Hello,

We sell small radio-controlled crawler trucks and their spares online. We need a waterproof micro servo of the 9 g size class to steer our 1/18 and 1/24 trucks, 10,000 a year. Most servos that come back to us have drowned, stripped their teeth or lost their cable. Our returns desk should be able to change worn gears with hand tools and no soldering. Spares travel in padded envelopes and should survive a 1 m drop in them.

The servo hangs between two posts 24 mm apart and 10 mm deep, open at the sides. Newer trucks take four M2.5 screws on 28 x 7 mm; older ones take one M2 screw at each end, 28 mm apart. The output shaft must stand on the centre line, 5.7 mm from the middle of the screw pattern. The cable leaves at that same end, below the post. Ears and shaft included, there is room for 35 mm length, 14 mm width and 34 mm height. Please stay under 25 g.

Our horns have the 25-tooth, 5 mm spline, a hub 3 mm deep and an M2.5 screw. The receiver has a three-way socket at 2.54 mm pitch and can spare 2 A.

At 7.4 V we want 0.7 N m at stall, 640 degrees a second unloaded and 90 degrees of travel each way. The servo must carry 1.5 kg on a 15 mm horn for minutes at a time. Free play at the horn should stay under 1.5 degrees. Wheels jam against rocks all day, so a stall must not kill it.

It works in streams and mud: IP68, which we will test at 1 m for two hours. People also pull servos out by the cable, so it should take 20 N.

The maker is a precision machining shop. Its gear cutters start at module 0.3, and assembly is by hand at a bench.

Regards

## Design

**What the truck asks of the shaft**

The lasting load is 1.5 kg x 9.81 x 15 mm = 0.22 N m. Stall is 0.7 N m, which puts 0.7 / 0.015 = 47 N on the horn. Stall sizes the teeth, pins and bearings; the lasting load sets the heat. Below, x runs from the middle of the screw pattern towards the cable and z upward from the underside.

**Three slices, two seams**

The case is 23 x 12 mm, to hang in the 24 mm gap. Its middle slice has a deck: gears go in from above, motor and position sensor from below. A deep can with a loose deck would save one seam, but motor, sensor, board and wires would have to be folded blind into its bottom. With three slices the wires are soldered in the open, and the gears on the deck lift out without touching them.

All axes lie on the centre line. The output is at x = 5.7, with the sensor under it, and the motor is at x = -5.1. Motor bore and sensor room leave 10.8 - 5.01 - 4.05 = 1.7 mm between them.

**From 24,300 rpm to 116**

A bought coreless motor, 10 x 12 mm, gives 5.8 mN m and draws 1.98 A at stall. The controller limits it to 1.73 A, inside the receiver's 2 A, which leaves 5.1 mN m. At 210:1 and about 90% per mesh, so 65% in all, the output gets 5.1 x 210 x 0.65 = 0.70 N m. Speed is 24,300 / 210 = 116 rpm, or 694 degrees a second.

Three stages would be simpler. The last wheel can have about 38 teeth of module 0.3 before the walls fall to 1 mm in 14 mm of width. The other two stages then need 7.4:1 each, or 8:59. At module 0.2 the first wheel then reaches about 14 mm behind centre, where the post begins at 12. So there are four stages: 8:40, 12:40, 10:42 and 10:30.

The first three have module 0.2 and the last 0.3. Module 0.3 throughout would suit the maker's cutters, but the first centre distance grows to 7.2 mm. Even with the middle axis kept at x = -0.3, the motor can would end at x = -12.5, inside the post.

**Teeth finer than module 0.3**

The three compound gears and the output gear are metal injection moulded in stainless steel 420. At 10,000 sets a year the moulds are worthwhile, and each wheel comes in one piece with the pinion or shaft it turns. Bores, journals and end faces are finished afterwards. The motor pinion is drilled and parted from drawn brass pinion wire, so it needs no cutter either.

The last mesh carries 0.7 N m / 4.5 mm = 156 N over a 3.4 mm face. I estimate 315 MPa at the wheel's roots, about double with the notch. Hardened 420 yields near 1,200 MPa, so the roots stand a single stall, but the model doesn't call for hardening yet. Flank pressure may pass 2,000 MPa at stall. Opening the motor bridge after one second spares the motor, not the flanks, so fatigue of flanks and roots is to be worked out before release.

**Pins in posts**

First and third gears share one axis at x = -0.3; the second turns at x = -5.5. The pins are hardened, 1.38 and 0.98 mm across. Each is bonded in a post that stands up inside a hollow gear, so its grip takes no extra height. The upper ends sit in the top cover.

Stall loads the middle pin with 156 N from the output and about 62 N from the second gear. With the teeth's push apart added, and taken as point loads on simple supports, they put 148 N on the cover end and bend the pin to 148 x 1.9 / 0.26 = about 1,100 MPa. At 60 HRC it yields near 2,000 MPa, so one stall is met; steering both ways reverses the load, and that fatigue still needs its sum. The pin presses on its hole with 148 / (1.38 x 2.35) = 46 MPa. A moulded plastic cover would creep there when warm; aluminium 6061-T6 will not.

**The output shaft**

The upper bearing is 5 x 9 x 2.5 and the lower 2.5 x 6 x 1.8. The last mesh pushes with 156 / cos 25 = 172 N, of which the upper bearing takes 124 N. The horn adds up to 74 N in its worst direction: 198 N against a static rating of 168. A 10 mm bearing would leave 0.3 mm to the middle pin's hole, and an 11 mm one breaks into it. A plain bush would stand the load, but at a friction of 0.1 it takes 198 x 0.1 x 2.5 mm = 50 mN m. That is 7% of a torque with no margin. So the ball bearing stays. Its static safety at stall is 168 / 198 = 0.85. Handbooks go down to 0.5 only for smooth loads and ask about 1.5 where there are knocks, as from rocks: missed. The upper seat needs a second bearing, and 30.6 + 2.5 = 33.1 mm would still fit the 34. That raises the lower bearing's load to about 89 N. A second one there would push the sensor into the cable boot, so that seat needs a 3 x 7 x 2 bearing instead, rated 130 N and put in from below. Neither change is in the model yet.

A lug under the output wheel meets two faces in the deck at 95 degrees each way. About 0.58 x 2.9 mm of flat touches at a radius of 3.3 mm, so stall gives 215 N and 130 MPa. The aluminium yields near 275.

The sensor is a bought potentiometer whose plastic blade is wedged 0.03 mm tight in the shaft's slot. A magnetic sensor would not wear, but it needs a second board and sits beside the motor's magnet.

**Keeping the stream out**

Each seam has a silicone O-ring of 0.5 mm cord in a 0.4 mm rebate, squeezed by a fifth, while the metal faces meet and hold the gear heights. The shaft has a nitrile ring of 0.6 mm cord in a 0.5 mm gap.

Four M1.4 x 20 stainless screws clamp the slices from below, with 3.6 mm in the top cover's blind threads. They stand outside both seam rings, so their holes do not lead inside. Each also has a ring under its head.

**Milling, heat and walls**

All three slices are milled in two set-ups and anodised. The motor is bonded in its bore, which carries its heat into the case. Holding 1.5 kg takes at most 0.55 A; with 7.4 / 1.98 = 3.7 ohm that is 1.1 W. Four grooves round the output end add some surface. The case swells to 12.7 mm at the motor, which raises the wall there from 0.99 to 1.34 mm.

**Board and cable**

The board lies in the bottom cover on two ledges, bedded in silicone, with a polyester sheet under its parts. The wires have loops that let it come 11 mm away. No wire crosses a moving joint. A nitrile boot grips the three cores, and its inner flange catches behind the wall by 0.8 mm.

**Putting it together, and opening it again**

1. Bond pins and lower bearing into the middle case, then the wired motor from below.
2. Add first, second, third and output gears with grease, then upper bearing, shaft ring, seam ring and top cover.
3. Push the sensor's blade into the slot and bond the sensor where it centres.
4. Fit the lower seam ring, solder the wires, bed board and boot in the bottom cover, close, and tighten four screws.

For new gears, the same four screws free the top cover and the four steel gears lift off. The brass motor pinion stays behind, under the deck's bridge and on a bonded motor. The shaft ring goes back over a thimble.

**Check against the brief**

- Size: met, 31.8 x 12.7 x 30.6 mm in 35 x 14 x 34.
- Mass: 20 to 23 g by estimate, to be weighed.
- Mounting, shaft position, horn and plug: met. The four holes are 2.65 mm and the end slots 2.4 mm; 3.3 mm of spline stands free.
- Cable exit: met, the boot's top is at z = 7.0 and the post's underside at 19.7 - 10 = 9.7.
- Stall torque: 0.70 N m on paper, with no margin; to be tested. If the gears lose more than I reckon, the motor can be limited to 1.9 A instead, for a tenth more. That only works cold: with the bridge's 0.12 ohm, 7.4 V drives less than 1.73 A once the winding is 29 K warmer, so 0.7 N m when warm needs a stronger motor. The upper bearing sees 198 N against 168 and the lower 75 against 74, each in its own worst direction: a static safety of 0.85 and 0.99, where knocks ask for 1.5: missed until the upper bearing is doubled and the lower one enlarged.
- Speed: 694 degrees a second before friction, to be tested. It takes 5.8 x 54 / 694 = 0.45 mN m of drag on the motor to use up the 54 to spare. At the shaft ring, which rubs at a radius of 2.55 mm, that would be 0.45 x 210 x 0.65 / 2.55 mm = 24 N, far more than so thin a cord should cause. A winding for 22,500 rpm would give 643, and 5.4 x 3 / 643 = 0.025 mN m would bring it down to 640.
- Travel: met, 90 degrees with stops at 95.
- 1.5 kg held: the upper bearing sees about 62 N of its 168, a safety of 2.7; the temperature is to be tested.
- Free play: about 1.1 degrees estimated, 0.5 of it from the teeth; to be tested.
- Supply: met, 1.73 A, or 1.9 A at most, of the 2 A to spare.
- Repeated stalls, IP68, the drop and the 20 N pull: to be tested.
- Gear change with hand tools: met for the four steel gears, missed for the motor pinion. Would you stock a ready-wired lower half, motor and pinion included, as the spare for it? It costs more than a gear, but changes with the same four screws.

Weak spots still open: the bottom cover's rim outside the seam ring is only 0.37 mm thick along the sides and must grow into the spare width, the grooves lay two screws bare to the mud and must end short of them, the output's ball bearings may run a little rough after many stalls until both seats are strengthened, and the potentiometer's track will wear, which the spare lower half would cure if you stock it.

The pinion's spare only waits for your answer; it is made up of pieces that the model already has.

design.py (build123d, millimetres) builds the pieces and their assembly, and ends with product, the parts list, where each made piece names the folder of its shop programs. Its other words: bodies: what moves as one, the first standing still; joins: how the copies of a body hold; joints: a tree, each at 0 in the pose drawn; stops: copies that meet at the end of a range; couples: gears, screws, belts and cables; cables: drawn only; order: each copy with the way it comes from, and how far; show: about six seconds of the product at work; part_of: the larger machine; in_place: wound, tied or threaded where it sits; yearly: how many are made in a year; spec: the ratings, loads, sizes and flows of such a product; drives: what moves each axis; tools: tool points with their payload. Part 1 of 2:

FILE: design.py
"""Waterproof micro servo of the 9 g class, in a milled aluminium case.

The servo's own frame: X along the case towards the lead, Y across it, Z along the output shaft from the bottom face.
"""
import math

from build123d import *


# Case
LENGTH, WIDTH, CORNER_R = 23, 12, 1
Z_LOWER_SEAM, Z_UPPER_SEAM, Z_FACE = 6.5, 17.8, 23.8
EDGE, FINE_EDGE, BOTTOM_EDGE = 0.15, 0.1, 0.2
BARREL_R, BARREL_BLEND = 6.35, 4
Z_BARREL, BARREL_RUNOUT = 1.2, 2
GROOVES, GROOVE_W, GROOVE_PITCH, Z_GROOVE = 4, 1.2, 2.3, 7.75
GROOVE_FLOOR_R, GROOVE_RUNOUT, X_GROOVE_END = 5.45, 5, 0.4

# Top cover
Z_TAB, TAB_T, TAB_SPAN, TAB_R = 19.7, 1, 31.8, 1.2
MOUNT_X, MOUNT_Y, MOUNT_D = 28, 7, 2.65
TAB_SLOT_W, TAB_SLOT_R = 2.4, 0.6
FACE_CORNER = 0.9
Z_PLATFORM, PLATFORM_R, LOBE_R, PLATFORM_BLEND = 25.8, 5.95, 4.2, 2
Z_TONGUE, TONGUE_R, TONGUE_BLEND = 27, 1.55, 1.6
Z_BOSS, BOSS_R, SHAFT_HOLE_D = 27.3, 4.6, 5.1

# Four spur stages as (module, pinion teeth, wheel teeth, wheel's face), 210:1 in all
# The steel gears are metal injection moulded, as teeth under module 0.3 can't be hobbed here
STAGES = [(0.2, 8, 40, 0.8), (0.2, 12, 40, 1), (0.2, 10, 42, 2), (0.3, 10, 30, 3.4)]
PRESSURE_ANGLES = [25, 20, 25, 25]
SHIFTS = [0.3, 0.4, 0.35, 0.3]  # of each pinion outward and its wheel inward, in modules
TOPPINGS = [0.15, 0.05, 0.12, 0.05]  # taken off each pinion's tips to leave them a land, in modules
BACKLASH = [0.05, 0.04, 0.03, 0.025]  # 0.5 degrees at the output
TIP_CLEARANCE, ROOT_FILLET = 0.2, 0.35  # in modules
FACING = [0, 0.5, 0, 0]  # turns from +X to where each pinion meets its wheel
RATIOS = [wheel / pinion for _, pinion, wheel, _ in STAGES]
CENTRES = [module * (pinion + wheel) / 2 for module, pinion, wheel, _ in STAGES]
FACES = [face for *_, face in STAGES]
X_OUTPUT = 5.7
X_MIDDLE = X_OUTPUT - CENTRES[3]
X_MOTOR, X_END = X_MIDDLE - CENTRES[0], X_MIDDLE - CENTRES[1]
TRAVEL, STOP_ANGLE = 90, 95  # each way: as commanded, and to the end stop
HORN_REACH = 15  # where the rated load acts on the user's horn

# Gear stack: the first two gears are hollow below and stand on the posts that carry their pins
Z_DECK, Z_BRIDGE, Z_MIDDLE_POST, Z_END_POST = 13.6, 15.6, 15.1, 16.3
WHEEL_GAP, END_PLAY = 0.2, 0.1
Z_FIRST_WHEEL, Z_SECOND_WHEEL = Z_DECK + WHEEL_GAP, Z_BRIDGE + WHEEL_GAP
Z_THIRD_WHEEL = Z_SECOND_WHEEL + FACES[1] + WHEEL_GAP
Z_OUTPUT_WHEEL = Z_THIRD_WHEEL + FACES[2] + WHEEL_GAP
Z_CEILING = Z_OUTPUT_WHEEL + FACES[3] + WHEEL_GAP
Z_PIN_BOSS = Z_OUTPUT_WHEEL + END_PLAY
MIDDLE_POST_D, END_POST_D, POST_GAP, PIN_BOSS_D = 2.7, 2.2, 0.15, 2.8
FIRST_HUB_D, THIRD_HUB_D = 4, 2.3

# Gear pins: ground BORE_PLAY under the bores of posts, gears and cover, and bonded in the posts
MIDDLE_BORE_D, MIDDLE_PIN_L, Z_MIDDLE_PIN = 1.4, 12, 13.35
END_BORE_D, END_PIN_L, Z_END_PIN = 1, 6, 15.15
BORE_PLAY, PIN_LEAD = 0.02, 0.2

# Gear deck
SPIGOT_R, SPIGOT_PLAY, Z_SPIGOT = 4.83, 0.02, 18.8
WELL_R, THIRD_WELL_R, Z_THIRD_WELL, Z_BRIDGE_ROOF = 4.28, 4.45, 16.6, 14.8
BEARING_WELL_D, LUG_ROOM_R = 6.1, 4.35
POCKET_R, CORNER_POCKET_R, SMALL_POCKET_R = 1.6, 1.3, 0.8

# Output gear
Z_SPLINE, Z_SPLINE_END = 26.95, 30.6
SPLINE_TEETH, SPLINE_D, SPLINE_ROOT_D, SPLINE_CHAMFER = 25, 4.95, 4.4, 0.3
SPLINE_LAND = 0.11
HORN_THREAD, HORN_PITCH, HORN_SINK_D = 2.5, 0.45, 3
HORN_THREAD_DEPTH, HORN_DRILL_DEPTH = 4, 5
Z_COLLAR, COLLAR_D, STEM_D, JOURNAL_LEAD = Z_CEILING - END_PLAY, 5.8, 3, 0.3
LUG_W, LUG_H, LUG_R, LUG_CORNER_R = 1.4, 3.3, 4, 0.45
DRIVE_SLOT_W, DRIVE_SLOT_DEPTH, STEM_LEAD = 0.95, 1.4, 0.15  # the slot is 0.03 tight on the potentiometer's blade

# Open ball bearings MR95 and 682X as (bore, outside, width), statically rated 168 and 74 N
UPPER_BEARING, LOWER_BEARING, RACE_T = (5, 9, 2.5), (2.5, 6, 1.8), 0.45
Z_LOWER_BEARING, Z_UPPER_BEARING_END = Z_DECK - LOWER_BEARING[2], Z_CEILING + UPPER_BEARING[2]
BEARING_RELIEF_D, BEARING_RELIEF_H, SEAT_LEAD, JOURNAL_PLAY = 7.6, 0.1, 0.15, 0.01
UPPER_SEAT_D = UPPER_BEARING[1]  # H7, a push fit
LOWER_SEAT_D = LOWER_BEARING[1] + 0.02  # for retaining compound
UPPER_JOURNAL_D, LOWER_JOURNAL_D = UPPER_BEARING[0] - JOURNAL_PLAY, LOWER_BEARING[0] - JOURNAL_PLAY  # g6

# Coreless motor
MOTOR_D, MOTOR_L, Z_MOTOR, MOTOR_BORE_D = 10, 12, 13, 10.02
MOTOR_BUSH_D, MOTOR_BUSH_H, PINION_HOLE_D = 2.4, 0.6, 2.5
MOTOR_SHAFT_D, MOTOR_CAP_H, MOTOR_TAB_Y, MOTOR_TAB_REACH = 0.8, 1.5, 3.3, 4.8
Z_MOTOR_PINION, MOTOR_PINION_L = 13.7, 0.95
SHAFT_KNURL = 0.01  # a straight knurl whose crests bite 0.04 into the pinion, drawn plain at its mean diameter
MOTOR_WALL, MAGNET_D, COIL_D, COIL_T, RUNNING_PLAY = 0.6, 7.2, 8.5, 0.5, 0.04

# Potentiometer
POT_D, POT_FLATS, POT_H, Z_POT, POT_PLAY = 8, 7.1, 3.2, 11.2, 0.05
POT_PILOT_D, POT_PILOT_H, POT_SHAFT_D, POT_BLADE_T = 4.9, 0.45, 2.2, 0.98
POT_PIN_X, POT_PIN_PITCH, POT_PIN_L = 8, 1.4, 0.9

# Seals
CORD, REBATE_DEPTH, REBATE_W = 0.5, 0.4, 0.6
SHAFT_RING_D, SHAFT_CORD, GLAND_D, GLAND_W, Z_GLAND = 4, 0.6, 4.1, 0.8, 25.9  # squeezed by a sixth, the groove filled to 70%
GLAND_LEAD, GLAND_LEAD_ANGLE = 0.2, 30
SCREW_CORD, SCREW_SEAL_D, SCREW_SEAL_DEPTH = 0.4, 2, 0.5

# Case screws, M1.4
SCREW_D, SCREW_PITCH, SCREW_L, SCREW_HEAD_D, SCREW_HEAD_H = 1.4, 0.3, 20, 2.4, 0.55
SCREW_INSET, SCREW_HOLE_D, SCREW_THREAD_DEPTH, SCREW_DRILL_DEPTH = 1.3, 1.5, 4.1, 4.7
RELIEF_R, RELIEF_DEPTH = 1.3, 1.4
SCREWS = [(sx * (LENGTH / 2 - SCREW_INSET), sy * (WIDTH / 2 - SCREW_INSET)) for sx in (1, -1) for sy in (1, -1)]

# Lip under the middle case, and the chamber in the bottom cover
X_CHAMBER, LIP_R, LIP_H, LIP_FROM, RECESS_R, RECESS_DEPTH = 5.4, 5.03, 1, -3.2, 4.4, 1.2
LOW_LIP_H, LOW_LIP_FROM = 0.35, 8  # where it passes over the boot
Z_FLOOR, Z_LEDGE, X_MOTOR_PIT = 0.7, 2, 0
SUMP_FROM, SUMP_TO = 0.4, 8.2  # the board lies on a ledge at each end, clear of its pads
NOTCH_W, NOTCH_H, X_BOOT_SEAT = 4.4, 2.6, 8.9

# Boot and lead
BOOT_FLANGE, BOOT_FLANGE_T, BOOT_TIP, BOOT_L, BOOT_R = (6.2, 3.6), 1.5, (4.2, 2.1), 3, 0.7
BOOT_SQUEEZE, BOOT_INNER_T, BOOT_INNER_STEP = 0.1, 1.2, 0.8
CORE_D = 1
LEAD_WEB, LEAD_SQUEEZE = 0.3, 0.1
Z_LEAD = Z_LOWER_SEAM - NOTCH_H / 2
PLUG, PLUG_PITCH = (14, 7.9, 2.6), 2.54  # three-way JR receiver plug

# Board, most of its parts facing the floor of the bottom cover
BOARD_FROM, BOARD_TO, BOARD_W, BOARD_T, INSULATOR_T = 0.2, 8.8, 9.8, 0.8, 0.1
Z_BOARD = Z_LEDGE + BOARD_T
WIRE_D, WIRE_BEND_R, X_POT_LOOP = 0.5, 1.5, 1.9
Z_LOOP_LOW, Z_LOOP_HIGH = Z_BOARD + WIRE_BEND_R, Z_BOARD + 3 * WIRE_BEND_R
LEAD_PADS = [(5.6, y) for y in (1.4, 0, -1.4)]  # signal, plus, ground
POT_PADS = [(5.45, 3.9), (6.55, 3.25), (7.3, 2.35)]  # 3.3 V, wiper, ground
MOTOR_PADS = [(x, -3.85) for x in (3.45, 1.45)]
LEAD_HOLE_D, WIRE_HOLE_D = 0.7, 0.55
PACKAGES = {"QFN20": (3.7, 3.7, 1), "WSON6": (2.2, 2.1, 1), "PICO": (0.8, 0.7, 1),
            "C0603": (2.4, 1, 1), "C0402": (1.5, 0.65, 0.6), "R0402": (1.6, 0.65, 0.6), "C0201": (1.1, 0.4, 0.4), "R0201": (1.1, 0.4, 0.4)}
BOARD_PARTS = {  # package, place, turn
    "U1": ("QFN20", 2.75, 2.2, 180), "U2": ("WSON6", 5.55, -3.2, 180),
    "Q3": ("PICO", 3.45, -0.5, 270), "Q4": ("PICO", 2.05, -0.5, 180), "Q5": ("PICO", 3.25, -2.8, 0), "Q6": ("PICO", 1.6, -2.8, 180),
    "C1": ("C0603", 7.4, 0.1, 270), "C3": ("C0402", 7.45, -2.4, 270), "C4": ("C0201", 4.57, -0.75, 90),
    "R1": ("R0201", 5.65, 2.4, 180), "R5": ("R0201", 1.42, -1.8, 0), "R6": ("R0402", 3.25, -1.75, 0)}
BOARD_BACK_PARTS = {  # on the side towards the potentiometer
    "Q1": ("SC70", 2.75, -2, 0), "Q2": ("SC70", 2.75, 1.45, 180), "C2": ("C0201", 5, -2.55, 180),
    "R2": ("R0201", 3.52, -0.33, 180), "R3": ("R0201", 2, -0.33, 180), "R4": ("R0201", 2.1, 3.6, 180)}

LEAN = math.atan2((TAB_SPAN - LENGTH) / 2, Z_TAB - BOTTOM_EDGE)
STAND = Plane(origin=(0, Z_UPPER_SEAM, LENGTH / 2 * math.cos(LEAN) - BOTTOM_EDGE * math.sin(LEAN)),
              x_dir=(0, math.sin(LEAN), math.cos(LEAN)), z_dir=(0, -math.cos(LEAN), math.sin(LEAN)))

ON_BASE = (Align.CENTER, Align.CENTER, Align.MIN)


def level(z):
    return Plane.XY.offset(z)


def polar(radius, angle):
    return radius * math.cos(angle), radius * math.sin(angle)


# ---------------------------------------------------------------- outlines

def stadium(x0, x1, radius):
    """Two half circles about x0 and x1 on the centre line, and what lies between them."""
    with BuildSketch(mode=Mode.PRIVATE) as outline:
        with Locations(((x0 + x1) / 2, 0)):
            SlotCenterToCenter(x1 - x0, 2 * radius)
    return outline.sketch


def case_outline():
    """The plan of the lower case, with the swelling round the motor."""
    with BuildSketch() as outline:
        RectangleRounded(LENGTH, WIDTH, CORNER_R)
        with Locations((X_MOTOR, 0)):
            Circle(BARREL_R)
        fillet([v for v in outline.vertices() if abs(v.X - X_MOTOR) < BARREL_R / 2], BARREL_BLEND)
    return outline.sketch


def groove_floor():
    """What the cooling grooves leave: round about the output axis, running out along both sides."""
    x_out = X_GROOVE_END - GROOVE_RUNOUT
    with BuildSketch() as outline:
        with BuildLine():
            Line((X_OUTPUT, GROOVE_FLOOR_R), (X_GROOVE_END, GROOVE_FLOOR_R))
            RadiusArc((X_GROOVE_END, GROOVE_FLOOR_R), (x_out, GROOVE_FLOOR_R + GROOVE_RUNOUT), GROOVE_RUNOUT)
            Polyline((x_out, GROOVE_FLOOR_R + GROOVE_RUNOUT), (-LENGTH, GROOVE_FLOOR_R + GROOVE_RUNOUT), (-LENGTH, 0))
            mirror(about=Plane.XZ)
            ThreePointArc((X_OUTPUT, GROOVE_FLOOR_R), (X_OUTPUT + GROOVE_FLOOR_R, 0), (X_OUTPUT, -GROOVE_FLOOR_R))
        make_face()
    return outline.sketch


def tab_outline():
    with BuildSketch() as outline:
        RectangleRounded(TAB_SPAN, WIDTH, TAB_R)
        with GridLocations(TAB_SPAN, 0, 2, 1):
            SlotCenterToCenter(TAB_SPAN - MOUNT_X, TAB_SLOT_W, mode=Mode.SUBTRACT)
        fillet([v for v in outline.vertices() if abs(v.X) > TAB_SPAN / 2 - EDGE and abs(v.Y) < TAB_SLOT_W], TAB_SLOT_R)
    return outline.sketch


def face_outline():
    with BuildSketch() as outline:
        Rectangle(LENGTH, WIDTH)
        chamfer(outline.vertices(), FACE_CORNER)
    return outline.sketch


def keyhole(radius, small_radius, blend):
    """A circle about the output axis, blended into a narrower lobe about the middle pin."""
    lobe = stadium(X_MIDDLE, X_OUTPUT, small_radius)
    with BuildSketch() as outline:
        add(lobe)
        with Locations((X_OUTPUT, 0)):
            Circle(radius)
        fillet([v for v in outline.vertices() if X_MIDDLE + EDGE < v.X < X_OUTPUT and abs(abs(v.Y) - small_radius) < 1e-3], blend)
    return outline.sketch


def platform_outline():
    lobes = keyhole(PLATFORM_R, LOBE_R, PLATFORM_BLEND)
    with BuildSketch() as outline:
        add(lobes)
        Rectangle(LENGTH, 2 * WIDTH, mode=Mode.INTERSECT)
        fillet(outline.vertices().group_by(Axis.X)[-1], PLATFORM_BLEND)
    return outline.sketch


def spigot_outline(extra=0):
    """The deck's spigot; with extra, the cover's pocket, its rebate or the line of the seam ring."""
    return stadium(-X_OUTPUT, X_OUTPUT, SPIGOT_R + extra)


def lip_outline(extra=0):
    """The outside of the middle case's lip and of the motor; with extra, the bottom cover's rebate or the line of the seam ring."""
    return stadium(X_MOTOR, X_CHAMBER, LIP_R + extra)


def lug_room_outline():
    """The room in which the output gear's lug swings; its flanks lie on the two straight faces at the ends of the swing."""
    past = math.radians(STOP_ANGLE - 90)
    x_ridge = X_OUTPUT - LUG_W / 2 / math.cos(past)
    x_side = x_ridge - WIDTH / 2 * math.tan(past)
    with BuildSketch() as outline:
        with Locations((X_OUTPUT, 0)):
            Circle(LUG_ROOM_R)
        Polygon((0, -WIDTH / 2), (x_side, -WIDTH / 2), (x_ridge, 0), (x_side, WIDTH / 2), (0, WIDTH / 2), align=None, mode=Mode.SUBTRACT)
        fillet([v for v in outline.vertices() if abs(v.Y) > 1], SMALL_POCKET_R)
    return outline.sketch


def pot_outline(play=0):
    with BuildSketch() as outline:
        Circle(POT_D / 2 + play)
        Rectangle(LENGTH, POT_FLATS + 2 * play, mode=Mode.INTERSECT)
        fillet([v for v in outline.vertices() if abs(v.Y) > 1], POCKET_R)
    return outline.sketch


def cut_stadium(radius, x0, x1):
    """The part of the bottom cover's long round room that lies between x0 and x1, with rounded corners."""
    room = stadium(X_MOTOR, X_CHAMBER, radius)
    with BuildSketch() as outline:
        add(room)
        with Locations(((x0 + x1) / 2, 0)):
            Rectangle(x1 - x0, WIDTH, mode=Mode.INTERSECT)
        fillet([v for v in outline.vertices() if min(abs(v.X - x0), abs(v.X - x1)) < 1e-3], CORNER_POCKET_R)
    return outline.sketch


def chamber_outline(x_end=X_BOOT_SEAT):
    """The room in the bottom cover for the lip, the motor's end, the board and the boot's inner flange."""
    return cut_stadium(LIP_R + SPIGOT_PLAY, -LENGTH / 2, x_end)


def sump_outline(inset=0):
    """The room under the board, as wide as the chamber so that no solder joint lies on metal."""
    return cut_stadium(LIP_R + SPIGOT_PLAY - inset, SUMP_FROM + inset, SUMP_TO - inset)


def screw_reliefs():
    with BuildSketch() as outline:
        with Locations(*[(x + math.copysign(RELIEF_R, x), y + math.copysign(RELIEF_R, y)) for x, y in SCREWS]):
            RectangleRounded(4 * RELIEF_R, 4 * RELIEF_R, RELIEF_R)
    return outline.sketch


def board_outline(inset=0):
    return cut_stadium(BOARD_W / 2 - inset, BOARD_FROM + inset, BOARD_TO - inset)


def gear_outline(stage, teeth, shift, addendum, dedendum, phase):
    """Involute teeth with rounded roots; the first stands phase pitches from +X."""
    module, angle = STAGES[stage][0], math.radians(PRESSURE_ANGLES[stage])
    pitch_r, fillet_r = module * teeth / 2, module * ROOT_FILLET
    base_r, tip_r, root_r = pitch_r * math.cos(angle), pitch_r + module * addendum, pitch_r - module * dedendum
    thickness = module * (math.pi / 2 + 2 * shift * math.tan(angle)) - BACKLASH[stage] / 2

    def half(radius):
        roll = math.acos(min(1, base_r / radius))
        return thickness / (2 * pitch_r) + math.tan(angle) - angle - math.tan(roll) + roll

    # The fillet touches the root circle and the flank, which runs radially inside the base circle
    centre_r = root_r + fillet_r
    if centre_r > math.hypot(base_r, fillet_r):
        foot_r, spread = math.hypot(base_r, math.sqrt(centre_r ** 2 - base_r ** 2) - fillet_r), half(centre_r) + fillet_r / base_r
    else:
        foot_r, spread = math.sqrt(centre_r ** 2 - fillet_r ** 2), half(base_r) + math.asin(fillet_r / centre_r)
    arcs, step = 2 if shift > 0 else 1, 2 * math.pi / teeth  # a pinion's flank is the more curved
    flank = [foot_r + (tip_r - foot_r) * k / (2 * arcs) for k in range(2 * arcs + 1)]
    with BuildSketch() as outline:
        with BuildLine():
            for middle in ((k + phase) * step for k in range(teeth)):
                for side in (-1, 1):
                    points = [polar(r, middle + side * half(r)) for r in flank]
                    for k in range(arcs):
                        ThreePointArc(*points[2 * k:2 * k + 3])
                    RadiusArc(points[0], polar(root_r, middle + side * spread), side * fillet_r)
                ThreePointArc(*[polar(tip_r, middle + side * half(tip_r)) for side in (-1, 0, 1)])
                ThreePointArc(*[polar(root_r, middle + a) for a in (spread, step / 2, step - spread)])
        make_face()
    return outline.sketch


def addenda(stage):
    """Of pinion and wheel, in modules."""
    return 1 + SHIFTS[stage] - TOPPINGS[stage], 1 - SHIFTS[stage]


def pinion_outline(stage):
    teeth, (pinion, wheel) = STAGES[stage][1], addenda(stage)
    return gear_outline(stage, teeth, SHIFTS[stage], pinion, wheel + TIP_CLEARANCE, FACING[stage] * teeth)


def wheel_outline(stage):
    teeth, (pinion, wheel) = STAGES[stage][2], addenda(stage)
    return gear_outline(stage, teeth, -SHIFTS[stage], wheel, pinion + TIP_CLEARANCE, (FACING[stage] + 0.5) * teeth + 0.5)


def spline_outline():
    """The 25-tooth, 5 mm servo horn spline."""
    step, tip, root = 2 * math.pi / SPLINE_TEETH, SPLINE_LAND / SPLINE_D, SPLINE_LAND / SPLINE_ROOT_D
    tooth = [(SPLINE_ROOT_D, root - step / 2), (SPLINE_D, -tip), (SPLINE_D, tip), (SPLINE_ROOT_D, step / 2 - root)]
    with BuildSketch() as outline:
        Polygon(*[polar(d / 2, k * step + a) for k in range(SPLINE_TEETH) for d, a in tooth], align=None)
    return outline.sketch


def slab(outline, z0, z1, mode=Mode.ADD):
    """Extrudes an outline from one height to another, in the part being built."""
    return extrude(Pos(0, 0, z0) * outline, amount=z1 - z0, dir=(0, 0, 1), mode=mode)


def round_step(places, diameter, z0, z1, mode=Mode.ADD):
    with Locations(*[(x, y, z0) for x, y in places]):
        Cylinder(diameter / 2, z1 - z0, align=ON_BASE, mode=mode)


def lead_in(places, diameter, z, size, angle=45):
    """Countersinks the mouth of a hole that opens downward."""
    with Locations(*[(x, y, z) for x, y in places]):
        Cone(diameter / 2 + size, diameter / 2, size / math.tan(math.radians(angle)), align=ON_BASE, mode=Mode.SUBTRACT)


def rim(part, z, x, diameter):
    """The round edge of that diameter at that height, about an axis on the centre line."""
    return [e for e in part.edges().filter_by(GeomType.CIRCLE)
            if abs(e.radius - diameter / 2) < 1e-4 and (e.arc_center - Vector(x, 0, z)).length < 1e-4]


OUTPUT, MIDDLE, MOTOR, END, CENTRE = ([(x, 0)] for x in (X_OUTPUT, X_MIDDLE, X_MOTOR, X_END, 0))
CUT = Mode.SUBTRACT


# ---------------------------------------------------------------- case

def make_top_cover():
    tabs, face, platform, tongue = tab_outline(), face_outline(), platform_outline(), keyhole(BOSS_R, TONGUE_R, TONGUE_BLEND)
    pocket, rebate = spigot_outline(SPIGOT_PLAY), spigot_outline(REBATE_W)
    z_relief = Z_UPPER_BEARING_END + BEARING_RELIEF_H
    with BuildPart() as cover:
        slab(tabs, Z_TAB, Z_TAB + TAB_T)
        with Locations(level(Z_TAB + TAB_T)), GridLocations(MOUNT_X, MOUNT_Y, 2, 2):
            Hole(MOUNT_D / 2, TAB_T)
        chamfer(cover.edges().group_by(Axis.Z)[-1], FINE_EDGE)
        slab(face, Z_TAB, Z_FACE)
        chamfer(cover.edges().group_by(Axis.Z)[-1], FINE_EDGE)
        slab(platform, Z_FACE - FINE_EDGE, Z_PLATFORM)
        chamfer(cover.edges().group_by(Axis.Z)[-1], EDGE)
        slab(tongue, Z_PLATFORM, Z_TONGUE)
        chamfer(cover.edges().group_by(Axis.Z)[-1], FINE_EDGE)
        round_step(OUTPUT, 2 * BOSS_R, Z_PLATFORM, Z_BOSS)
        chamfer(cover.edges().group_by(Axis.Z)[-1], EDGE)
        with BuildSketch(level(Z_UPPER_SEAM)):
            RectangleRounded(LENGTH, WIDTH, CORNER_R)
        extrude(amount=Z_TAB - Z_UPPER_SEAM)
        # Gear chamber, with the rebate for the seam ring, a boss for the end pin, and holes for both pins
        slab(pocket, Z_UPPER_SEAM, Z_CEILING, CUT)
        slab(rebate, Z_UPPER_SEAM, Z_UPPER_SEAM + REBATE_DEPTH, CUT)
        round_step(END, PIN_BOSS_D, Z_PIN_BOSS, Z_CEILING)
        round_step(END, END_BORE_D, Z_PIN_BOSS, Z_END_PIN + END_PIN_L + 2 * END_PLAY, CUT)
        round_step(MIDDLE, MIDDLE_BORE_D, Z_CEILING, Z_MIDDLE_PIN + MIDDLE_PIN_L + 2 * END_PLAY, CUT)
        lead_in(END, END_BORE_D, Z_PIN_BOSS, PIN_LEAD)
        lead_in(MIDDLE, MIDDLE_BORE_D, Z_CEILING, PIN_LEAD)
        # Seat for the MR95 bearing, relief for its inner ring, and the bore for the shaft ring with its lead-in
        round_step(OUTPUT, UPPER_SEAT_D, Z_CEILING, Z_UPPER_BEARING_END, CUT)
        lead_in(OUTPUT, UPPER_SEAT_D, Z_CEILING, SEAT_LEAD)
        round_step(OUTPUT, BEARING_RELIEF_D, Z_UPPER_BEARING_END, z_relief, CUT)
        round_step(OUTPUT, SHAFT_HOLE_D, z_relief, Z_BOSS, CUT)
        lead_in(OUTPUT, SHAFT_HOLE_D, z_relief, GLAND_LEAD, GLAND_LEAD_ANGLE)
        # Blind M1.4 threads
        round_step(SCREWS, SCREW_D, Z_UPPER_SEAM, Z_UPPER_SEAM + SCREW_THREAD_DEPTH, CUT)
        round_step(SCREWS, SCREW_D - SCREW_PITCH, Z_UPPER_SEAM, Z_UPPER_SEAM + SCREW_DRILL_DEPTH, CUT)
    return cover.part


def make_middle_case():
    body, floor, spigot, lug_room = case_outline(), groove_floor(), spigot_outline(), lug_room_outline()
    wheel_room, pot_room = stadium(X_END, X_MIDDLE, WELL_R), Pos(X_OUTPUT, 0) * pot_outline(POT_PLAY)
    lip, recess = lip_outline(), stadium(X_MOTOR, X_CHAMBER, RECESS_R)
    z_lip, z_recess = Z_LOWER_SEAM - LIP_H, Z_LOWER_SEAM + RECESS_DEPTH
    with BuildPart() as case:
        slab(body, Z_LOWER_SEAM, Z_UPPER_SEAM)
        chamfer(case.edges().filter_by(Plane.XY), FINE_EDGE)
        with BuildSketch(*[level(Z_GROOVE + k * GROOVE_PITCH) for k in range(GROOVES)]):
            Rectangle(LENGTH + 2, WIDTH + 2)
            add(floor, mode=CUT)
        extrude(amount=GROOVE_W, mode=CUT)
        # Spigot for the top cover, on which the upper seam ring is stretched
        slab(spigot, Z_UPPER_SEAM, Z_SPIGOT)
        chamfer(case.edges().group_by(Axis.Z)[-1], FINE_EDGE)
        # Lip for the bottom cover, unbroken from one side of the motor to the other; the lower seam ring is stretched round both
        slab(lip, z_lip, Z_LOWER_SEAM)
        chamfer(case.edges().group_by(Axis.Z)[0], FINE_EDGE)
        with Locations((LIP_FROM, 0, z_lip)):
            Box(LENGTH, WIDTH, LIP_H, align=(Align.MAX, Align.CENTER, Align.MIN), mode=CUT)
        with Locations((LOW_LIP_FROM, 0, z_lip)):
            Box(LENGTH, WIDTH, LIP_H - LOW_LIP_H, align=(Align.MIN, Align.CENTER, Align.MIN), mode=CUT)
        # Gear deck: wells for the wheels, and a post for each pin; the end post stands on a bridge over the motor pinion
        slab(wheel_room, Z_BRIDGE, Z_SPIGOT, CUT)
        round_step(END, END_POST_D, Z_BRIDGE, Z_END_POST)
        round_step(MIDDLE, 2 * WELL_R, Z_DECK, Z_THIRD_WELL, CUT)
        round_step(MIDDLE, 2 * THIRD_WELL_R, Z_THIRD_WELL, Z_SPIGOT, CUT)
        round_step(MIDDLE, MIDDLE_POST_D, Z_DECK, Z_MIDDLE_POST)
        round_step(MIDDLE, MIDDLE_BORE_D, Z_MIDDLE_PIN, Z_MIDDLE_POST, CUT)
        round_step(END, END_BORE_D, Z_END_PIN, Z_END_POST, CUT)
        # End stops, and the seat for the 682X bearing
        slab(lug_room, Z_BRIDGE, Z_SPIGOT, CUT)
        round_step(OUTPUT, BEARING_WELL_D, Z_DECK, Z_SPIGOT, CUT)
        round_step(OUTPUT, LOWER_SEAT_D, Z_LOWER_BEARING, Z_DECK, CUT)
        round_step(OUTPUT, POT_PILOT_D + 2 * POT_PLAY, Z_POT, Z_LOWER_BEARING, CUT)
        # From below: recess for the wires, rooms for motor and potentiometer
        slab(recess, z_lip, z_recess, CUT)
        slab(pot_room, z_recess, Z_POT, CUT)
        round_step(MOTOR, MOTOR_BORE_D, z_lip, Z_MOTOR, CUT)
        round_step(MOTOR, PINION_HOLE_D, Z_MOTOR, Z_BRIDGE_ROOF, CUT)
        round_step(SCREWS, SCREW_HOLE_D, Z_LOWER_SEAM, Z_UPPER_SEAM, CUT)
    return case.part


def make_bottom_cover():
    body, reliefs, room, rebate = case_outline(), screw_reliefs(), chamber_outline(), lip_outline(REBATE_W)
    pit, sump = chamber_outline(X_MOTOR_PIT), sump_outline()
    with BuildPart() as cover:
        slab(body, 0, Z_LOWER_SEAM)
        # The swelling runs out above the bottom face
        with BuildSketch(Plane.YZ):
            with Locations(*[(side * (WIDTH / 2 + 2 * BARREL_RUNOUT), Z_BARREL - 2 * BARREL_RUNOUT) for side in (1, -1)]):
                RectangleRounded(4 * BARREL_RUNOUT, 6 * BARREL_RUNOUT, BARREL_RUNOUT)
        extrude(amount=LENGTH, both=True, mode=CUT)
        chamfer(cover.edges().group_by(Axis.Z)[0], BOTTOM_EDGE)
        slab(reliefs, 0, RELIEF_DEPTH, CUT)
        # Rebate for the seam ring, chamber, pit for the motor's end, sump between the board's ledges
        slab(rebate, Z_LOWER_SEAM - REBATE_DEPTH, Z_LOWER_SEAM, CUT)
        slab(room, Z_LEDGE, Z_LOWER_SEAM, CUT)
        slab(pit, Z_FLOOR, Z_LEDGE, CUT)
        slab(sump, Z_FLOOR, Z_LEDGE, CUT)
        # Notch for the boot, seats for the screw rings
        with Locations((X_BOOT_SEAT, 0, Z_LEAD)):
            Box(LENGTH / 2, NOTCH_W, NOTCH_H, align=(Align.MIN, Align.CENTER, Align.CENTER), mode=CUT)
        round_step(SCREWS, SCREW_HOLE_D, RELIEF_DEPTH, Z_LOWER_SEAM, CUT)
        round_step(SCREWS, SCREW_SEAL_D, RELIEF_DEPTH, RELIEF_DEPTH + SCREW_SEAL_DEPTH, CUT)
    return cover.part


# ---------------------------------------------------------------- gears
# Each compound gear is the wheel of one stage in one piece with the pinion of the next.
# With stock it is the sintered blank, longer where it is ground, and not yet bored.

def make_first_gear(stock=0):
    wheel, pinion = wheel_outline(0), pinion_outline(1)
    with BuildPart() as gear:
        slab(wheel, Z_FIRST_WHEEL, Z_FIRST_WHEEL + FACES[0])
        round_step(CENTRE, FIRST_HUB_D, Z_FIRST_WHEEL, Z_BRIDGE)
        slab(pinion, Z_BRIDGE, Z_THIRD_WHEEL + stock)
        round_step(CENTRE, MIDDLE_POST_D + 2 * POST_GAP, Z_FIRST_WHEEL, Z_MIDDLE_POST, CUT)
        if not stock:
            round_step(CENTRE, MIDDLE_BORE_D, Z_MIDDLE_POST, Z_THIRD_WHEEL, CUT)
    return gear.part


def make_second_gear(stock=0):
    wheel, pinion = wheel_outline(1), pinion_outline(2)
    z_wheel_top, z_end = Z_SECOND_WHEEL + FACES[1], Z_PIN_BOSS - END_PLAY
    with BuildPart() as gear:
        slab(wheel, Z_SECOND_WHEEL, z_wheel_top)
        slab(pinion, z_wheel_top, z_end + stock)
        round_step(CENTRE, END_POST_D + 2 * POST_GAP, Z_SECOND_WHEEL, Z_END_POST, CUT)
        if not stock:
            round_step(CENTRE, END_BORE_D, Z_END_POST, z_end, CUT)
    return gear.part


def make_third_gear(stock=0):
    wheel, pinion = wheel_outline(2), pinion_outline(3)
    z_wheel_top, z_pinion_top, z_end = Z_THIRD_WHEEL + FACES[2], Z_OUTPUT_WHEEL + FACES[3], Z_CEILING - END_PLAY
    with BuildPart() as gear:
        slab(wheel, Z_THIRD_WHEEL - stock, z_wheel_top)
        slab(pinion, z_wheel_top, z_pinion_top)
        round_step(CENTRE, THIRD_HUB_D, z_pinion_top, z_end + stock)  # keeps the teeth off the upper bearing
        if not stock:
            round_step(CENTRE, MIDDLE_BORE_D, Z_THIRD_WHEEL, z_end, CUT)
    return gear.part


def make_motor_pinion():
    teeth = pinion_outline(0)
    with BuildPart() as pinion:
        slab(teeth, 0, MOTOR_PINION_L)
        round_step(CENTRE, MOTOR_SHAFT_D, 0, MOTOR_PINION_L, CUT)
    return pinion.part


def make_output_gear(stock=0):
    """With stock: the sintered blank, oversize on journals and shoulders, not yet grooved, slotted and drilled."""
    wheel, spline = wheel_outline(3), spline_outline()
    z_wheel_top = Z_OUTPUT_WHEEL + FACES[3]
    with BuildPart() as gear:
        slab(spline, Z_SPLINE, Z_SPLINE_END)
        with BuildSketch(Plane.XZ):
            Polygon((SPLINE_D / 2 - SPLINE_CHAMFER, Z_SPLINE_END), (SPLINE_D, Z_SPLINE_END),
                    (SPLINE_D, Z_SPLINE_END - SPLINE_D / 2 - SPLINE_CHAMFER), align=None)
        revolve(axis=Axis.Z, mode=CUT)
        # Neck for the shaft ring, journals for the two bearings with their lead-ins, collar, wheel and stem
        round_step(CENTRE, SPLINE_D, Z_UPPER_BEARING_END, Z_SPLINE)
        with Locations((0, 0, Z_UPPER_BEARING_END)):
            Cone(UPPER_JOURNAL_D / 2 + stock, SPLINE_D / 2, JOURNAL_LEAD, align=ON_BASE)
        round_step(CENTRE, UPPER_JOURNAL_D + 2 * stock, z_wheel_top, Z_UPPER_BEARING_END)
        round_step(CENTRE, COLLAR_D, z_wheel_top, Z_COLLAR + stock)
        slab(wheel, Z_OUTPUT_WHEEL, z_wheel_top)
        round_step(CENTRE, STEM_D, Z_DECK - stock, Z_OUTPUT_WHEEL)
        round_step(CENTRE, LOWER_JOURNAL_D + 2 * stock, Z_LOWER_BEARING, Z_DECK)
        chamfer(gear.edges().group_by(Axis.Z)[0], STEM_LEAD + stock)
        # Stop lug
        with BuildSketch(level(Z_OUTPUT_WHEEL)):
            RectangleRounded(LUG_R, LUG_W, LUG_CORNER_R, align=(Align.MIN, Align.CENTER))
        extrude(amount=-LUG_H)
        if not stock:
            with BuildSketch(level(Z_GLAND)):  # groove for the shaft ring
                Circle(SPLINE_D)
                Circle(GLAND_D / 2, mode=CUT)
            extrude(amount=GLAND_W, mode=CUT)
            with Locations((0, 0, Z_LOWER_BEARING)):  # slot for the potentiometer's blade
                Box(STEM_D, DRIVE_SLOT_W, DRIVE_SLOT_DEPTH, align=ON_BASE, mode=CUT)
            with Locations((0, 0, Z_SPLINE_END)):  # M2.5 for the horn's screw
                CounterSinkHole(HORN_THREAD / 2, HORN_SINK_D / 2, HORN_THREAD_DEPTH, 90)
                Hole((HORN_THREAD - HORN_PITCH) / 2, HORN_DRILL_DEPTH)
    return gear.part


# ---------------------------------------------------------------- boot, board and insulation

def lead_passage():
    """Three lobes that follow the lead's cores and grip them."""
    with BuildPart() as core:
        with BuildSketch(Plane.YZ):
            with GridLocations(CORE_D, 0, 3, 1):
                Circle((CORE_D - LEAD_SQUEEZE) / 2)
            Rectangle(2 * CORE_D, LEAD_WEB)
        extrude(amount=LENGTH / 2, both=True)
    return core.part


def make_boot(passage=True):
    """The case's end face is at x = 0 and the lead runs along X."""
    wall, core, rebate = LENGTH / 2 - X_BOOT_SEAT, lead_passage(), Pos(-LENGTH / 2, 0) * lip_outline(REBATE_W)
    neck = NOTCH_W + 2 * BOOT_SQUEEZE, NOTCH_H + 2 * BOOT_SQUEEZE
    with BuildPart() as boot:
        with BuildSketch(Plane.YZ):
            RectangleRounded(*BOOT_FLANGE, BOOT_R)
        extrude(amount=BOOT_FLANGE_T)
        fillet(boot.edges().filter_by(Plane.YZ), BOOT_R / 2)
        with BuildSketch(Plane.YZ.offset(BOOT_FLANGE_T)):
            RectangleRounded(BOOT_FLANGE[0] - BOOT_R - EDGE, BOOT_FLANGE[1] - BOOT_R - EDGE, BOOT_R)
        with BuildSketch(Plane.YZ.offset(BOOT_L)):
            RectangleRounded(*BOOT_TIP, BOOT_R)
        loft(ruled=True)
        fillet(boot.edges().group_by(Axis.X)[-1], BOOT_R / 2)
        # Neck, squeezed in the notch, and inner flange
        with BuildSketch(Plane.YZ):
            Rectangle(*neck)
        extrude(amount=-wall)
        with BuildSketch(Plane.YZ.offset(-wall)):
            with Locations((0, neck[1] / 2)):
                Rectangle(NOTCH_W + 2 * BOOT_INNER_STEP, NOTCH_H + BOOT_SQUEEZE + BOOT_INNER_STEP, align=(Align.CENTER, Align.MAX))
        extrude(amount=-BOOT_INNER_T)
        # The seam ring's rebate runs on across the boot
        slab(rebate, neck[1] / 2 - REBATE_DEPTH, neck[1] / 2, CUT)
        if passage:
            add(core, mode=CUT)
    return boot.part


def make_board():
    outline = board_outline()
    with BuildPart() as board:
        slab(outline, 0, BOARD_T)
        round_step([(x, -y) for x, y in LEAD_PADS], LEAD_HOLE_D, 0, BOARD_T, CUT)
        round_step([(x, -y) for x, y in POT_PADS + MOTOR_PADS], WIRE_HOLE_D, 0, BOARD_T, CUT)
    return board.part


def make_insulator():
    outline = sump_outline(FINE_EDGE)
    with BuildPart() as sheet:
        slab(outline, 0, INSULATOR_T)
    return sheet.part


def make_potting():
    outline = sump_outline()
    with BuildPart() as compound:
        slab(outline, Z_FLOOR + INSULATOR_T, Z_LEDGE)
        for package, x, y, turn in BOARD_PARTS.values():  # where the board's parts are bedded in it
            with Locations(Location((x, y, Z_LEDGE), turn)):
                Box(*PACKAGES[package], align=(Align.CENTER, Align.CENTER, Align.MAX), mode=CUT)
    return compound.part


# ---------------------------------------------------------------- bought parts

def make_motor():
    """Its front face is at z = 0; two solder tabs stand out from its end cap."""
    z_cap = MOTOR_CAP_H - MOTOR_L
    with BuildPart() as motor:
        round_step(CENTRE, MOTOR_D, z_cap, 0)
        chamfer(motor.edges().group_by(Axis.Z)[-1], 2 * EDGE)
        round_step(CENTRE, MOTOR_D - 2 * BOTTOM_EDGE, -MOTOR_L, z_cap)
        round_step(CENTRE, MOTOR_BUSH_D, 0, MOTOR_BUSH_H)
        with Locations(*[(0, side * MOTOR_TAB_Y, MOTOR_CAP_H / 2 - MOTOR_L) for side in (1, -1)]):
            Box(MOTOR_TAB_REACH, 0.9, 0.25, align=(Align.MIN, Align.CENTER, Align.MAX))
        round_step(CENTRE, MOTOR_D - 2 * MOTOR_WALL, z_cap + 0.3, -MOTOR_WALL, CUT)
        round_step(CENTRE, MAGNET_D, z_cap + 1.4, -MOTOR_WALL)
        round_step(CENTRE, MOTOR_SHAFT_D + RUNNING_PLAY, z_cap, MOTOR_BUSH_H, CUT)
    return motor.part


def make_motor_rotor():
    """Self-supporting coil and shaft, its end knurled for the pinion."""
    z_cap, z_coil_end, z_knurl = MOTOR_CAP_H - MOTOR_L, -MOTOR_WALL - 0.3, Z_MOTOR_PINION - Z_MOTOR
    with BuildPart() as rotor:
        round_step(CENTRE, COIL_D, z_cap + 0.5, z_coil_end)
        round_step(CENTRE, COIL_D - 2 * COIL_T, z_cap + 1.2, z_coil_end, CUT)
        round_step(CENTRE, MOTOR_SHAFT_D, z_cap, z_knurl)
        round_step(CENTRE, MOTOR_SHAFT_D + SHAFT_KNURL, z_knurl, z_knurl + MOTOR_PINION_L)
    return rotor.part


def make_potentiometer():
    """Its mounting face is at z = 0."""
    outline = pot_outline()
    with BuildPart() as pot:
        slab(outline, -POT_H, 0)
        round_step(CENTRE, POT_PILOT_D, 0, POT_PILOT_H)
        round_step(CENTRE, POT_SHAFT_D + RUNNING_PLAY, 1 - POT_H, POT_PILOT_H, CUT)
        with Locations((POT_PIN_X - X_OUTPUT, 0, -POT_H)), GridLocations(0, POT_PIN_PITCH, 1, 3):
            Box(0.3, 0.7, POT_PIN_L, align=(Align.CENTER, Align.CENTER, Align.MAX))
    return pot.part


def make_potentiometer_shaft():
    z_blade = Z_LOWER_BEARING - Z_POT - FINE_EDGE
    with BuildPart() as shaft:
        round_step(CENTRE, POT_SHAFT_D, 1 - POT_H, z_blade)
        with BuildSketch(level(z_blade)):
            Circle(POT_SHAFT_D / 2)
            Rectangle(POT_SHAFT_D, POT_BLADE_T, mode=Mode.INTERSECT)
        extrude(amount=DRIVE_SLOT_DEPTH - FINE_EDGE)
        chamfer(shaft.edges().group_by(Axis.Z)[-1].filter_by(Axis.X), EDGE)
    return shaft.part


def make_inner_ring(bore, outside, width):
    with BuildPart() as ring:
        round_step(CENTRE, bore + 2 * RACE_T, 0, width)
        round_step(CENTRE, bore, 0, width, CUT)
        chamfer(rim(ring, 0, 0, bore) + rim(ring, width, 0, bore), FINE_EDGE)
    return ring.part


def make_outer_ring(bore, outside, width):
    with BuildPart() as ring:
        round_step(CENTRE, outside, 0, width)
        chamfer(ring.edges().filter_by(GeomType.CIRCLE), FINE_EDGE)
        round_step(CENTRE, bore + 2 * RACE_T + 0.06, 0, width, CUT)
        for z in (0, width - EDGE):
            round_step(CENTRE, outside - 2 * RACE_T, z, z + EDGE, CUT)
    return ring.part


def make_pin(diameter, length):
    with BuildPart() as pin:
        round_step(CENTRE, diameter, 0, length)
        chamfer(pin.edges().filter_by(GeomType.CIRCLE), FINE_EDGE)
    return pin.part


def make_screw():
    with BuildPart() as screw:
        round_step(CENTRE, SCREW_HEAD_D, 0, SCREW_HEAD_H)
        fillet(screw.edges().group_by(Axis.Z)[-1], 0.35)
        round_step(CENTRE, SCREW_D, -SCREW_L, 0)
        chamfer(screw.edges().group_by(Axis.Z)[0], EDGE)
        with BuildSketch(level(SCREW_HEAD_H)):  # cross recess
            Rectangle(1.4, 0.35)
            Rectangle(0.35, 1.4)
        extrude(amount=-0.45, mode=CUT)
    return screw.part


def make_o_ring(bore, cord):
    with BuildPart() as ring:
        Torus((bore + cord) / 2, cord / 2)
    return ring.part


def make_seam_ring(line):
    """An O-ring, laid along the line of its rebate."""
    path = line.face().outer_wire()
    with BuildPart() as ring:
        with BuildSketch(Plane(path @ 0, z_dir=path % 0)):
            Circle(CORD / 2)
        sweep(path=path)
    return ring.part


def make_plug():
    """The lead enters at x = 0; two bevelled edges key it in the receiver."""
    with BuildPart() as plug:
        Box(*PLUG, align=(Align.MIN, Align.CENTER, Align.MIN))
        chamfer(plug.edges().filter_by(Axis.X).group_by(Axis.Z)[-1], 0.6)
        with BuildSketch(Plane.YZ.offset(PLUG[0])):
            with Locations((0, PLUG[2] / 2)), GridLocations(PLUG_PITCH, 0, 3, 1):
                Rectangle(1, 1)
        extrude(amount=-6, mode=CUT)
        with Locations((PLUG[0] / 2, 0, PLUG[2])), GridLocations(0, PLUG_PITCH, 1, 3):
            Box(3, 1.4, 0.8, mode=CUT)  # windows of the contacts' latches
    return plug.part


# ---------------------------------------------------------------- places

def at(x=0, y=0, z=0, turn=0):
    """A place in the servo's frame; turn is about X."""
    return STAND.location * Location((x, y, z), (turn, 0, 0))


def point(x, y, z):
    return list(STAND.from_local_coords((x, y, z)))


def way(x, y, z):
    return list(STAND.x_dir * x + STAND.y_dir * y + STAND.z_dir * z)

LEAD_RISE = [(0, 17.6, 29), (0, 19.8, 33), (0, 21.7, 36.4), (0, 24.1, 40), (0, 27.3, 45), (0, 32.5, 53)]
LEAD_RETURN = Vector(5, 6.1, -0.7)  # from the rising to the falling side of the loop
PLUG_PLACE = Location((LEAD_RETURN.X, 23.3, PLUG[0]), (0, 90, 0)) * Location((0, 0, -PLUG[2] / 2))

if __name__ == "__main__":
    screw, screw_ring = make_screw(), make_o_ring(SCREW_SEAL_D - 2 * SCREW_CORD + 0.1, SCREW_CORD)
    assembly = Compound(children=[
        at() * make_middle_case(),  # Middle case-1
        at() * make_top_cover(),  # Top cover-1
        at() * make_bottom_cover(),  # Bottom cover-1
        at(X_OUTPUT) * make_output_gear(),  # Output gear-1
        at(X_MIDDLE) * make_third_gear(),  # Third gear-1
        at(X_END) * make_second_gear(),  # Second gear-1
        at(X_MIDDLE) * make_first_gear(),  # First gear-1
        at(X_MOTOR, 0, Z_MOTOR_PINION) * make_motor_pinion(),  # Motor pinion-1
        at(X_MIDDLE, 0, Z_MIDDLE_PIN) * make_pin(MIDDLE_BORE_D - BORE_PLAY, MIDDLE_PIN_L),  # Middle pin-1
        at(X_END, 0, Z_END_PIN) * make_pin(END_BORE_D - BORE_PLAY, END_PIN_L),  # End pin-1
        at(X_OUTPUT, 0, Z_CEILING) * make_outer_ring(*UPPER_BEARING),  # Upper bearing outer ring-1
        at(X_OUTPUT, 0, Z_CEILING) * make_inner_ring(*UPPER_BEARING),  # Upper bearing inner ring-1
        at(X_OUTPUT, 0, Z_LOWER_BEARING) * make_outer_ring(*LOWER_BEARING),  # Lower bearing outer ring-1
        at(X_OUTPUT, 0, Z_LOWER_BEARING) * make_inner_ring(*LOWER_BEARING),  # Lower bearing inner ring-1
        at(X_MOTOR, 0, Z_MOTOR) * make_motor(),  # Motor-1
        at(X_MOTOR, 0, Z_MOTOR) * make_motor_rotor(),  # Motor rotor-1
        at(X_OUTPUT, 0, Z_POT) * make_potentiometer(),  # Potentiometer-1
        at(X_OUTPUT, 0, Z_POT) * make_potentiometer_shaft(),  # Potentiometer shaft-1
        at(0, 0, Z_BOARD, 180) * make_board(),  # Control board-1
        at(0, 0, Z_FLOOR) * make_insulator(),  # Insulating sheet-1
        at() * make_potting(),  # Potting-1
        at(LENGTH / 2, 0, Z_LEAD) * make_boot(),  # Cable boot-1
        at(0, 0, Z_UPPER_SEAM + REBATE_DEPTH / 2) * make_seam_ring(spigot_outline(CORD / 2)),  # Upper seam ring-1
        at(0, 0, Z_LOWER_SEAM - REBATE_DEPTH / 2) * make_seam_ring(lip_outline(CORD / 2)),  # Lower seam ring-1
        at(X_OUTPUT, 0, Z_GLAND + GLAND_W / 2) * make_o_ring(SHAFT_RING_D, SHAFT_CORD),  # Shaft ring-1
        *[at(x, y, RELIEF_DEPTH + SCREW_SEAL_DEPTH / 2) * screw_ring for x, y in SCREWS],  # Screw ring
        *[at(x, y, RELIEF_DEPTH, 180) * screw for x, y in SCREWS],  # Case screw
        PLUG_PLACE * make_plug(),  # Plug-1
    ])

UP, DOWN = way(0, 0, 1), way(0, 0, -1)
CASE = {"material": "aluminium 6061-T6", "finish": "#ec5482 anodised aluminium"}
GEAR = {"material": "stainless steel 420", "finish": "#7f908c steel"}
MOTOR_NAME = "coreless DC motor 10 x 12, 7.4 V, 24300 rpm, 5.8 mN m and 1.98 A at stall, knurled shaft"
POT_NAME = "servo potentiometer 8 mm, 5 kohm, 220 degrees"
UPPER_BEARING_NAME = "ball bearing MR95 5 x 9 x 2.5, open, chrome steel"
LOWER_BEARING_NAME = "ball bearing 682X 2.5 x 6 x 1.8, open, chrome steel"


def hinge(name, x, z, **more):
    return {"name": name, "type": "hinge", "on": "case", "moves": name, "at": point(x, 0, z), "axis": UP, **more}


def put(*copies, side=UP, travel=20):
    return {"put": list(copies), "from": side, "travel": travel}


def cable(diameter, colour, *stations):
    return {"d": diameter, "finish": f"{colour} plastic", "through": [["case", list(place), list(heading)] for place, heading in stations]}


def lead_core(colour, pad, side):
    """From its pad through the boot and round the loop to its contact in the plug."""
    y, across = side * CORE_D, Vector(-side * CORE_D, 0, 0)
    inside = [(point(*pad, Z_BOARD), way(0.25, 0, 1)), (point(X_BOOT_SEAT - BOOT_INNER_T, y, Z_LEAD), way(1, 0, 0)),
              (point(LENGTH / 2 + BOOT_L - BOOT_R, y, Z_LEAD), way(1, 0, 0))]
    rise = [Vector(p) + across for p in LEAD_RISE]
    lean = (rise[-1] - rise[-2]).normalized()
    crest = rise[-1] + LEAD_RETURN / 2 + lean * LEAD_RETURN.length / 2
    socket = (PLUG_PLACE * Location((0, side * PLUG_PITCH, PLUG[2] / 2))).position
    mouth = Vector(inside[-1][0])
    line = [mouth, *rise, crest, *(p + LEAD_RETURN for p in [*reversed(rise), mouth]), socket]
    outside = [(b, (c - a).normalized()) for a, b, c in zip(line, line[1:], line[2:])]
    return cable(CORE_D, colour, *inside, *outside, (socket, (0, 0, -1)))


def motor_wire(colour, side, pad, z_top):
    """From a tab of the motor, over an arch that lets the board come 11 mm away, and down into the board."""
    tab = Vector(X_MOTOR + MOTOR_TAB_REACH - WIRE_D / 2, side * MOTOR_TAB_Y)
    across = (Vector(pad) - tab).normalized()
    stations = [(tab, Z_MOTOR - MOTOR_L + MOTOR_CAP_H / 2, UP), (tab, z_top - WIRE_BEND_R, UP),
                (tab + across * WIRE_BEND_R, z_top, way(*across)), (Vector(pad) - across * WIRE_BEND_R, z_top, way(*across)),
                (Vector(pad), z_top - WIRE_BEND_R, DOWN), (Vector(pad), Z_BOARD, DOWN)]
    return cable(WIRE_D, colour, *[(point(place.X, place.Y, z), heading) for place, z, heading in stations])


def pot_wire(colour, side, pad):
    """From a pin of the potentiometer, round a loop that lets the board come 11 mm away, and down into the board."""
    out, back = way(-1, 0, 0), way(1, 0, 0)
    return cable(WIRE_D, colour, (point(POT_PIN_X, side * POT_PIN_PITCH, Z_LOOP_HIGH), out),
                 (point(X_POT_LOOP, pad[1], Z_LOOP_HIGH), out),
                 (point(X_POT_LOOP - WIRE_BEND_R, pad[1], Z_LOOP_LOW + WIRE_BEND_R), DOWN),
                 (point(X_POT_LOOP, pad[1], Z_LOOP_LOW), back),
                 (point(pad[0] - WIRE_BEND_R, pad[1], Z_LOOP_LOW), back),
                 (point(*pad, Z_BOARD), DOWN))


product = {
    "name": "Waterproof micro servo",
    "yearly": 10000,
    "part_of": "radio-controlled model truck",
    "pieces": {
        "Top cover": {"folder": "top_cover", **CASE},
        "Middle case": {"folder": "middle_case", **CASE},
        "Bottom cover": {"folder": "bottom_cover", **CASE},
        "Output gear": {"folder": "output_gear", **GEAR,
                        "threads": [{"male": False, "d": HORN_THREAD, "pitch": HORN_PITCH, "from": [0, 0, Z_SPLINE_END], "to": [0, 0, Z_SPLINE_END - HORN_THREAD_DEPTH]}]},
        "Third gear": {"folder": "third_gear", **GEAR},
        "Second gear": {"folder": "second_gear", **GEAR},
        "First gear": {"folder": "first_gear", **GEAR},
        "Motor pinion": {"folder": "motor_pinion", "material": "brass C360", "finish": "brass"},
        "Control board": {"folder": "control_board", "material": "FR4", "finish": "green"},
        "Insulating sheet": {"folder": "insulating_sheet", "material": "PET", "finish": "#e0b040 plastic"},
        "Cable boot": {"folder": "cable_boot", "material": "rubber NBR", "finish": "black rubber"},
        "Middle pin": {"bought": "hardened and ground pin 1.4 e7 x 12, 60 HRC", "material": "bearing steel 100Cr6", "finish": "steel"},
        "End pin": {"bought": "hardened and ground pin 1 e7 x 6, 60 HRC", "material": "bearing steel 100Cr6", "finish": "steel"},
        "Upper bearing outer ring": {"bought": UPPER_BEARING_NAME, "finish": "steel", "grams": 0.38},
        "Upper bearing inner ring": {"bought": UPPER_BEARING_NAME, "finish": "steel", "grams": 0.16},
        "Lower bearing outer ring": {"bought": LOWER_BEARING_NAME, "finish": "steel", "grams": 0.15},
        "Lower bearing inner ring": {"bought": LOWER_BEARING_NAME, "finish": "steel", "grams": 0.06},
        "Motor": {"bought": MOTOR_NAME, "material": "steel", "finish": "zinc steel", "grams": 4.2},
        "Motor rotor": {"bought": MOTOR_NAME, "finish": "copper", "grams": 0.6},
        "Potentiometer": {"bought": POT_NAME, "finish": "black plastic", "grams": 0.5},
        "Potentiometer shaft": {"bought": POT_NAME, "finish": "white plastic", "grams": 0.05},
        "Potting": {"bought": "silicone potting compound", "material": "silicone", "finish": "light grey rubber"},
        # The seam rings are stretched by 2.5% and 4.4% and squeezed by a fifth; all O-rings are drawn round, and at the length of their seats
        "Upper seam ring": {"bought": "O-ring 16.5 x 0.5, silicone", "material": "silicone", "finish": "red rubber"},
        "Lower seam ring": {"bought": "O-ring 16 x 0.5, silicone", "material": "silicone", "finish": "red rubber"},
        "Shaft ring": {"bought": "O-ring 4 x 0.6, NBR", "material": "rubber NBR", "finish": "black rubber"},
        "Screw ring": {"bought": "O-ring 1.3 x 0.4, NBR", "material": "rubber NBR", "finish": "black rubber"},
        "Case screw": {"bought": "pan head micro screw M1.4x20, cross recess, stainless, with locking patch", "material": "stainless steel 304", "finish": "steel",
                       "threads": [{"male": True, "d": SCREW_D, "pitch": SCREW_PITCH, "from": [0, 0, 6 - SCREW_L], "to": [0, 0, -SCREW_L]}]},
        "Plug": {"bought": "JR servo plug, three ways at 2.54, 8.4 V DC, 3 A", "finish": "black plastic", "grams": 0.5},
    },
    "bodies": {
        "case": ["Middle case-1"],
        # The inner rings slide onto the journals and turn with them by friction; the potentiometer's plastic blade is wedged in the slot
        "output": ["Output gear-1", "Upper bearing inner ring-1", "Lower bearing inner ring-1", "Potentiometer shaft-1", "Shaft ring-1"],
        "third gear": ["Third gear-1"],
        "second gear": ["Second gear-1"],
        "first gear": ["First gear-1"],
        "rotor": ["Motor rotor-1", "Motor pinion-1"],
    },
    "joins": [
        ["Motor-1", "Middle case-1", "glue"],
        ["Potentiometer-1", "Middle case-1", "glue"],
        ["Motor pinion-1", "Motor rotor-1", "press"],  # on the knurl
        ["Middle pin-1", "Middle case-1", "glue"],  # retaining compound
        ["End pin-1", "Middle case-1", "glue"],  # retaining compound
        ["Lower bearing outer ring-1", "Middle case-1", "glue"],  # retaining compound
        ["Cable boot-1", "Bottom cover-1", "glue"],  # sealant in the notch
        ["Insulating sheet-1", "Bottom cover-1", "glue"],
        ["Potting-1", "Bottom cover-1", "glue"],  # the compound cures on cover and board and sticks by itself
        ["Control board-1", "Potting-1", "glue"],
    ],
    "joints": [
        hinge("output", X_OUTPUT, Z_CEILING, range=[-STOP_ANGLE, STOP_ANGLE]),  # the controller keeps within TRAVEL
        hinge("third gear", X_MIDDLE, Z_THIRD_WHEEL),
        hinge("second gear", X_END, Z_END_POST),
        hinge("first gear", X_MIDDLE, Z_MIDDLE_POST),
        hinge("rotor", X_MOTOR, Z_MOTOR),
    ],
    "stops": [{"joint": "output", "at": end, "between": ["Output gear-1", "Middle case-1"]} for end in (-STOP_ANGLE, STOP_ANGLE)],
    "couples": [
        {"follows": "third gear", "drive": "output", "ratio": -RATIOS[3], "between": ["Third gear-1", "Output gear-1"]},
        {"follows": "second gear", "drive": "third gear", "ratio": -RATIOS[2], "between": ["Second gear-1", "Third gear-1"]},
        {"follows": "first gear", "drive": "second gear", "ratio": -RATIOS[1], "between": ["First gear-1", "Second gear-1"]},
        {"follows": "rotor", "drive": "first gear", "ratio": -RATIOS[0], "between": ["Motor pinion-1", "First gear-1"]},
    ],
    # 5.1 mN m at the board's limit of 1.73 A x 210 x 65% gives 0.70 N m, and a third of that for long; 24300 rpm / 210 is 0.09 s for 60 degrees
    "drives": [{"joint": "output", "by": ["Motor-1", "Motor rotor-1"], "rated": 0.23, "peak": 0.7, "speed": 690, "brake": False}],
    # The load hangs on the user's horn, with the tabs screwed to the model; horn and model are left out
    "tools": [{"on": "Output gear-1", "at": point(X_OUTPUT, HORN_REACH, Z_SPLINE_END), "payload_kg": 1.5}],
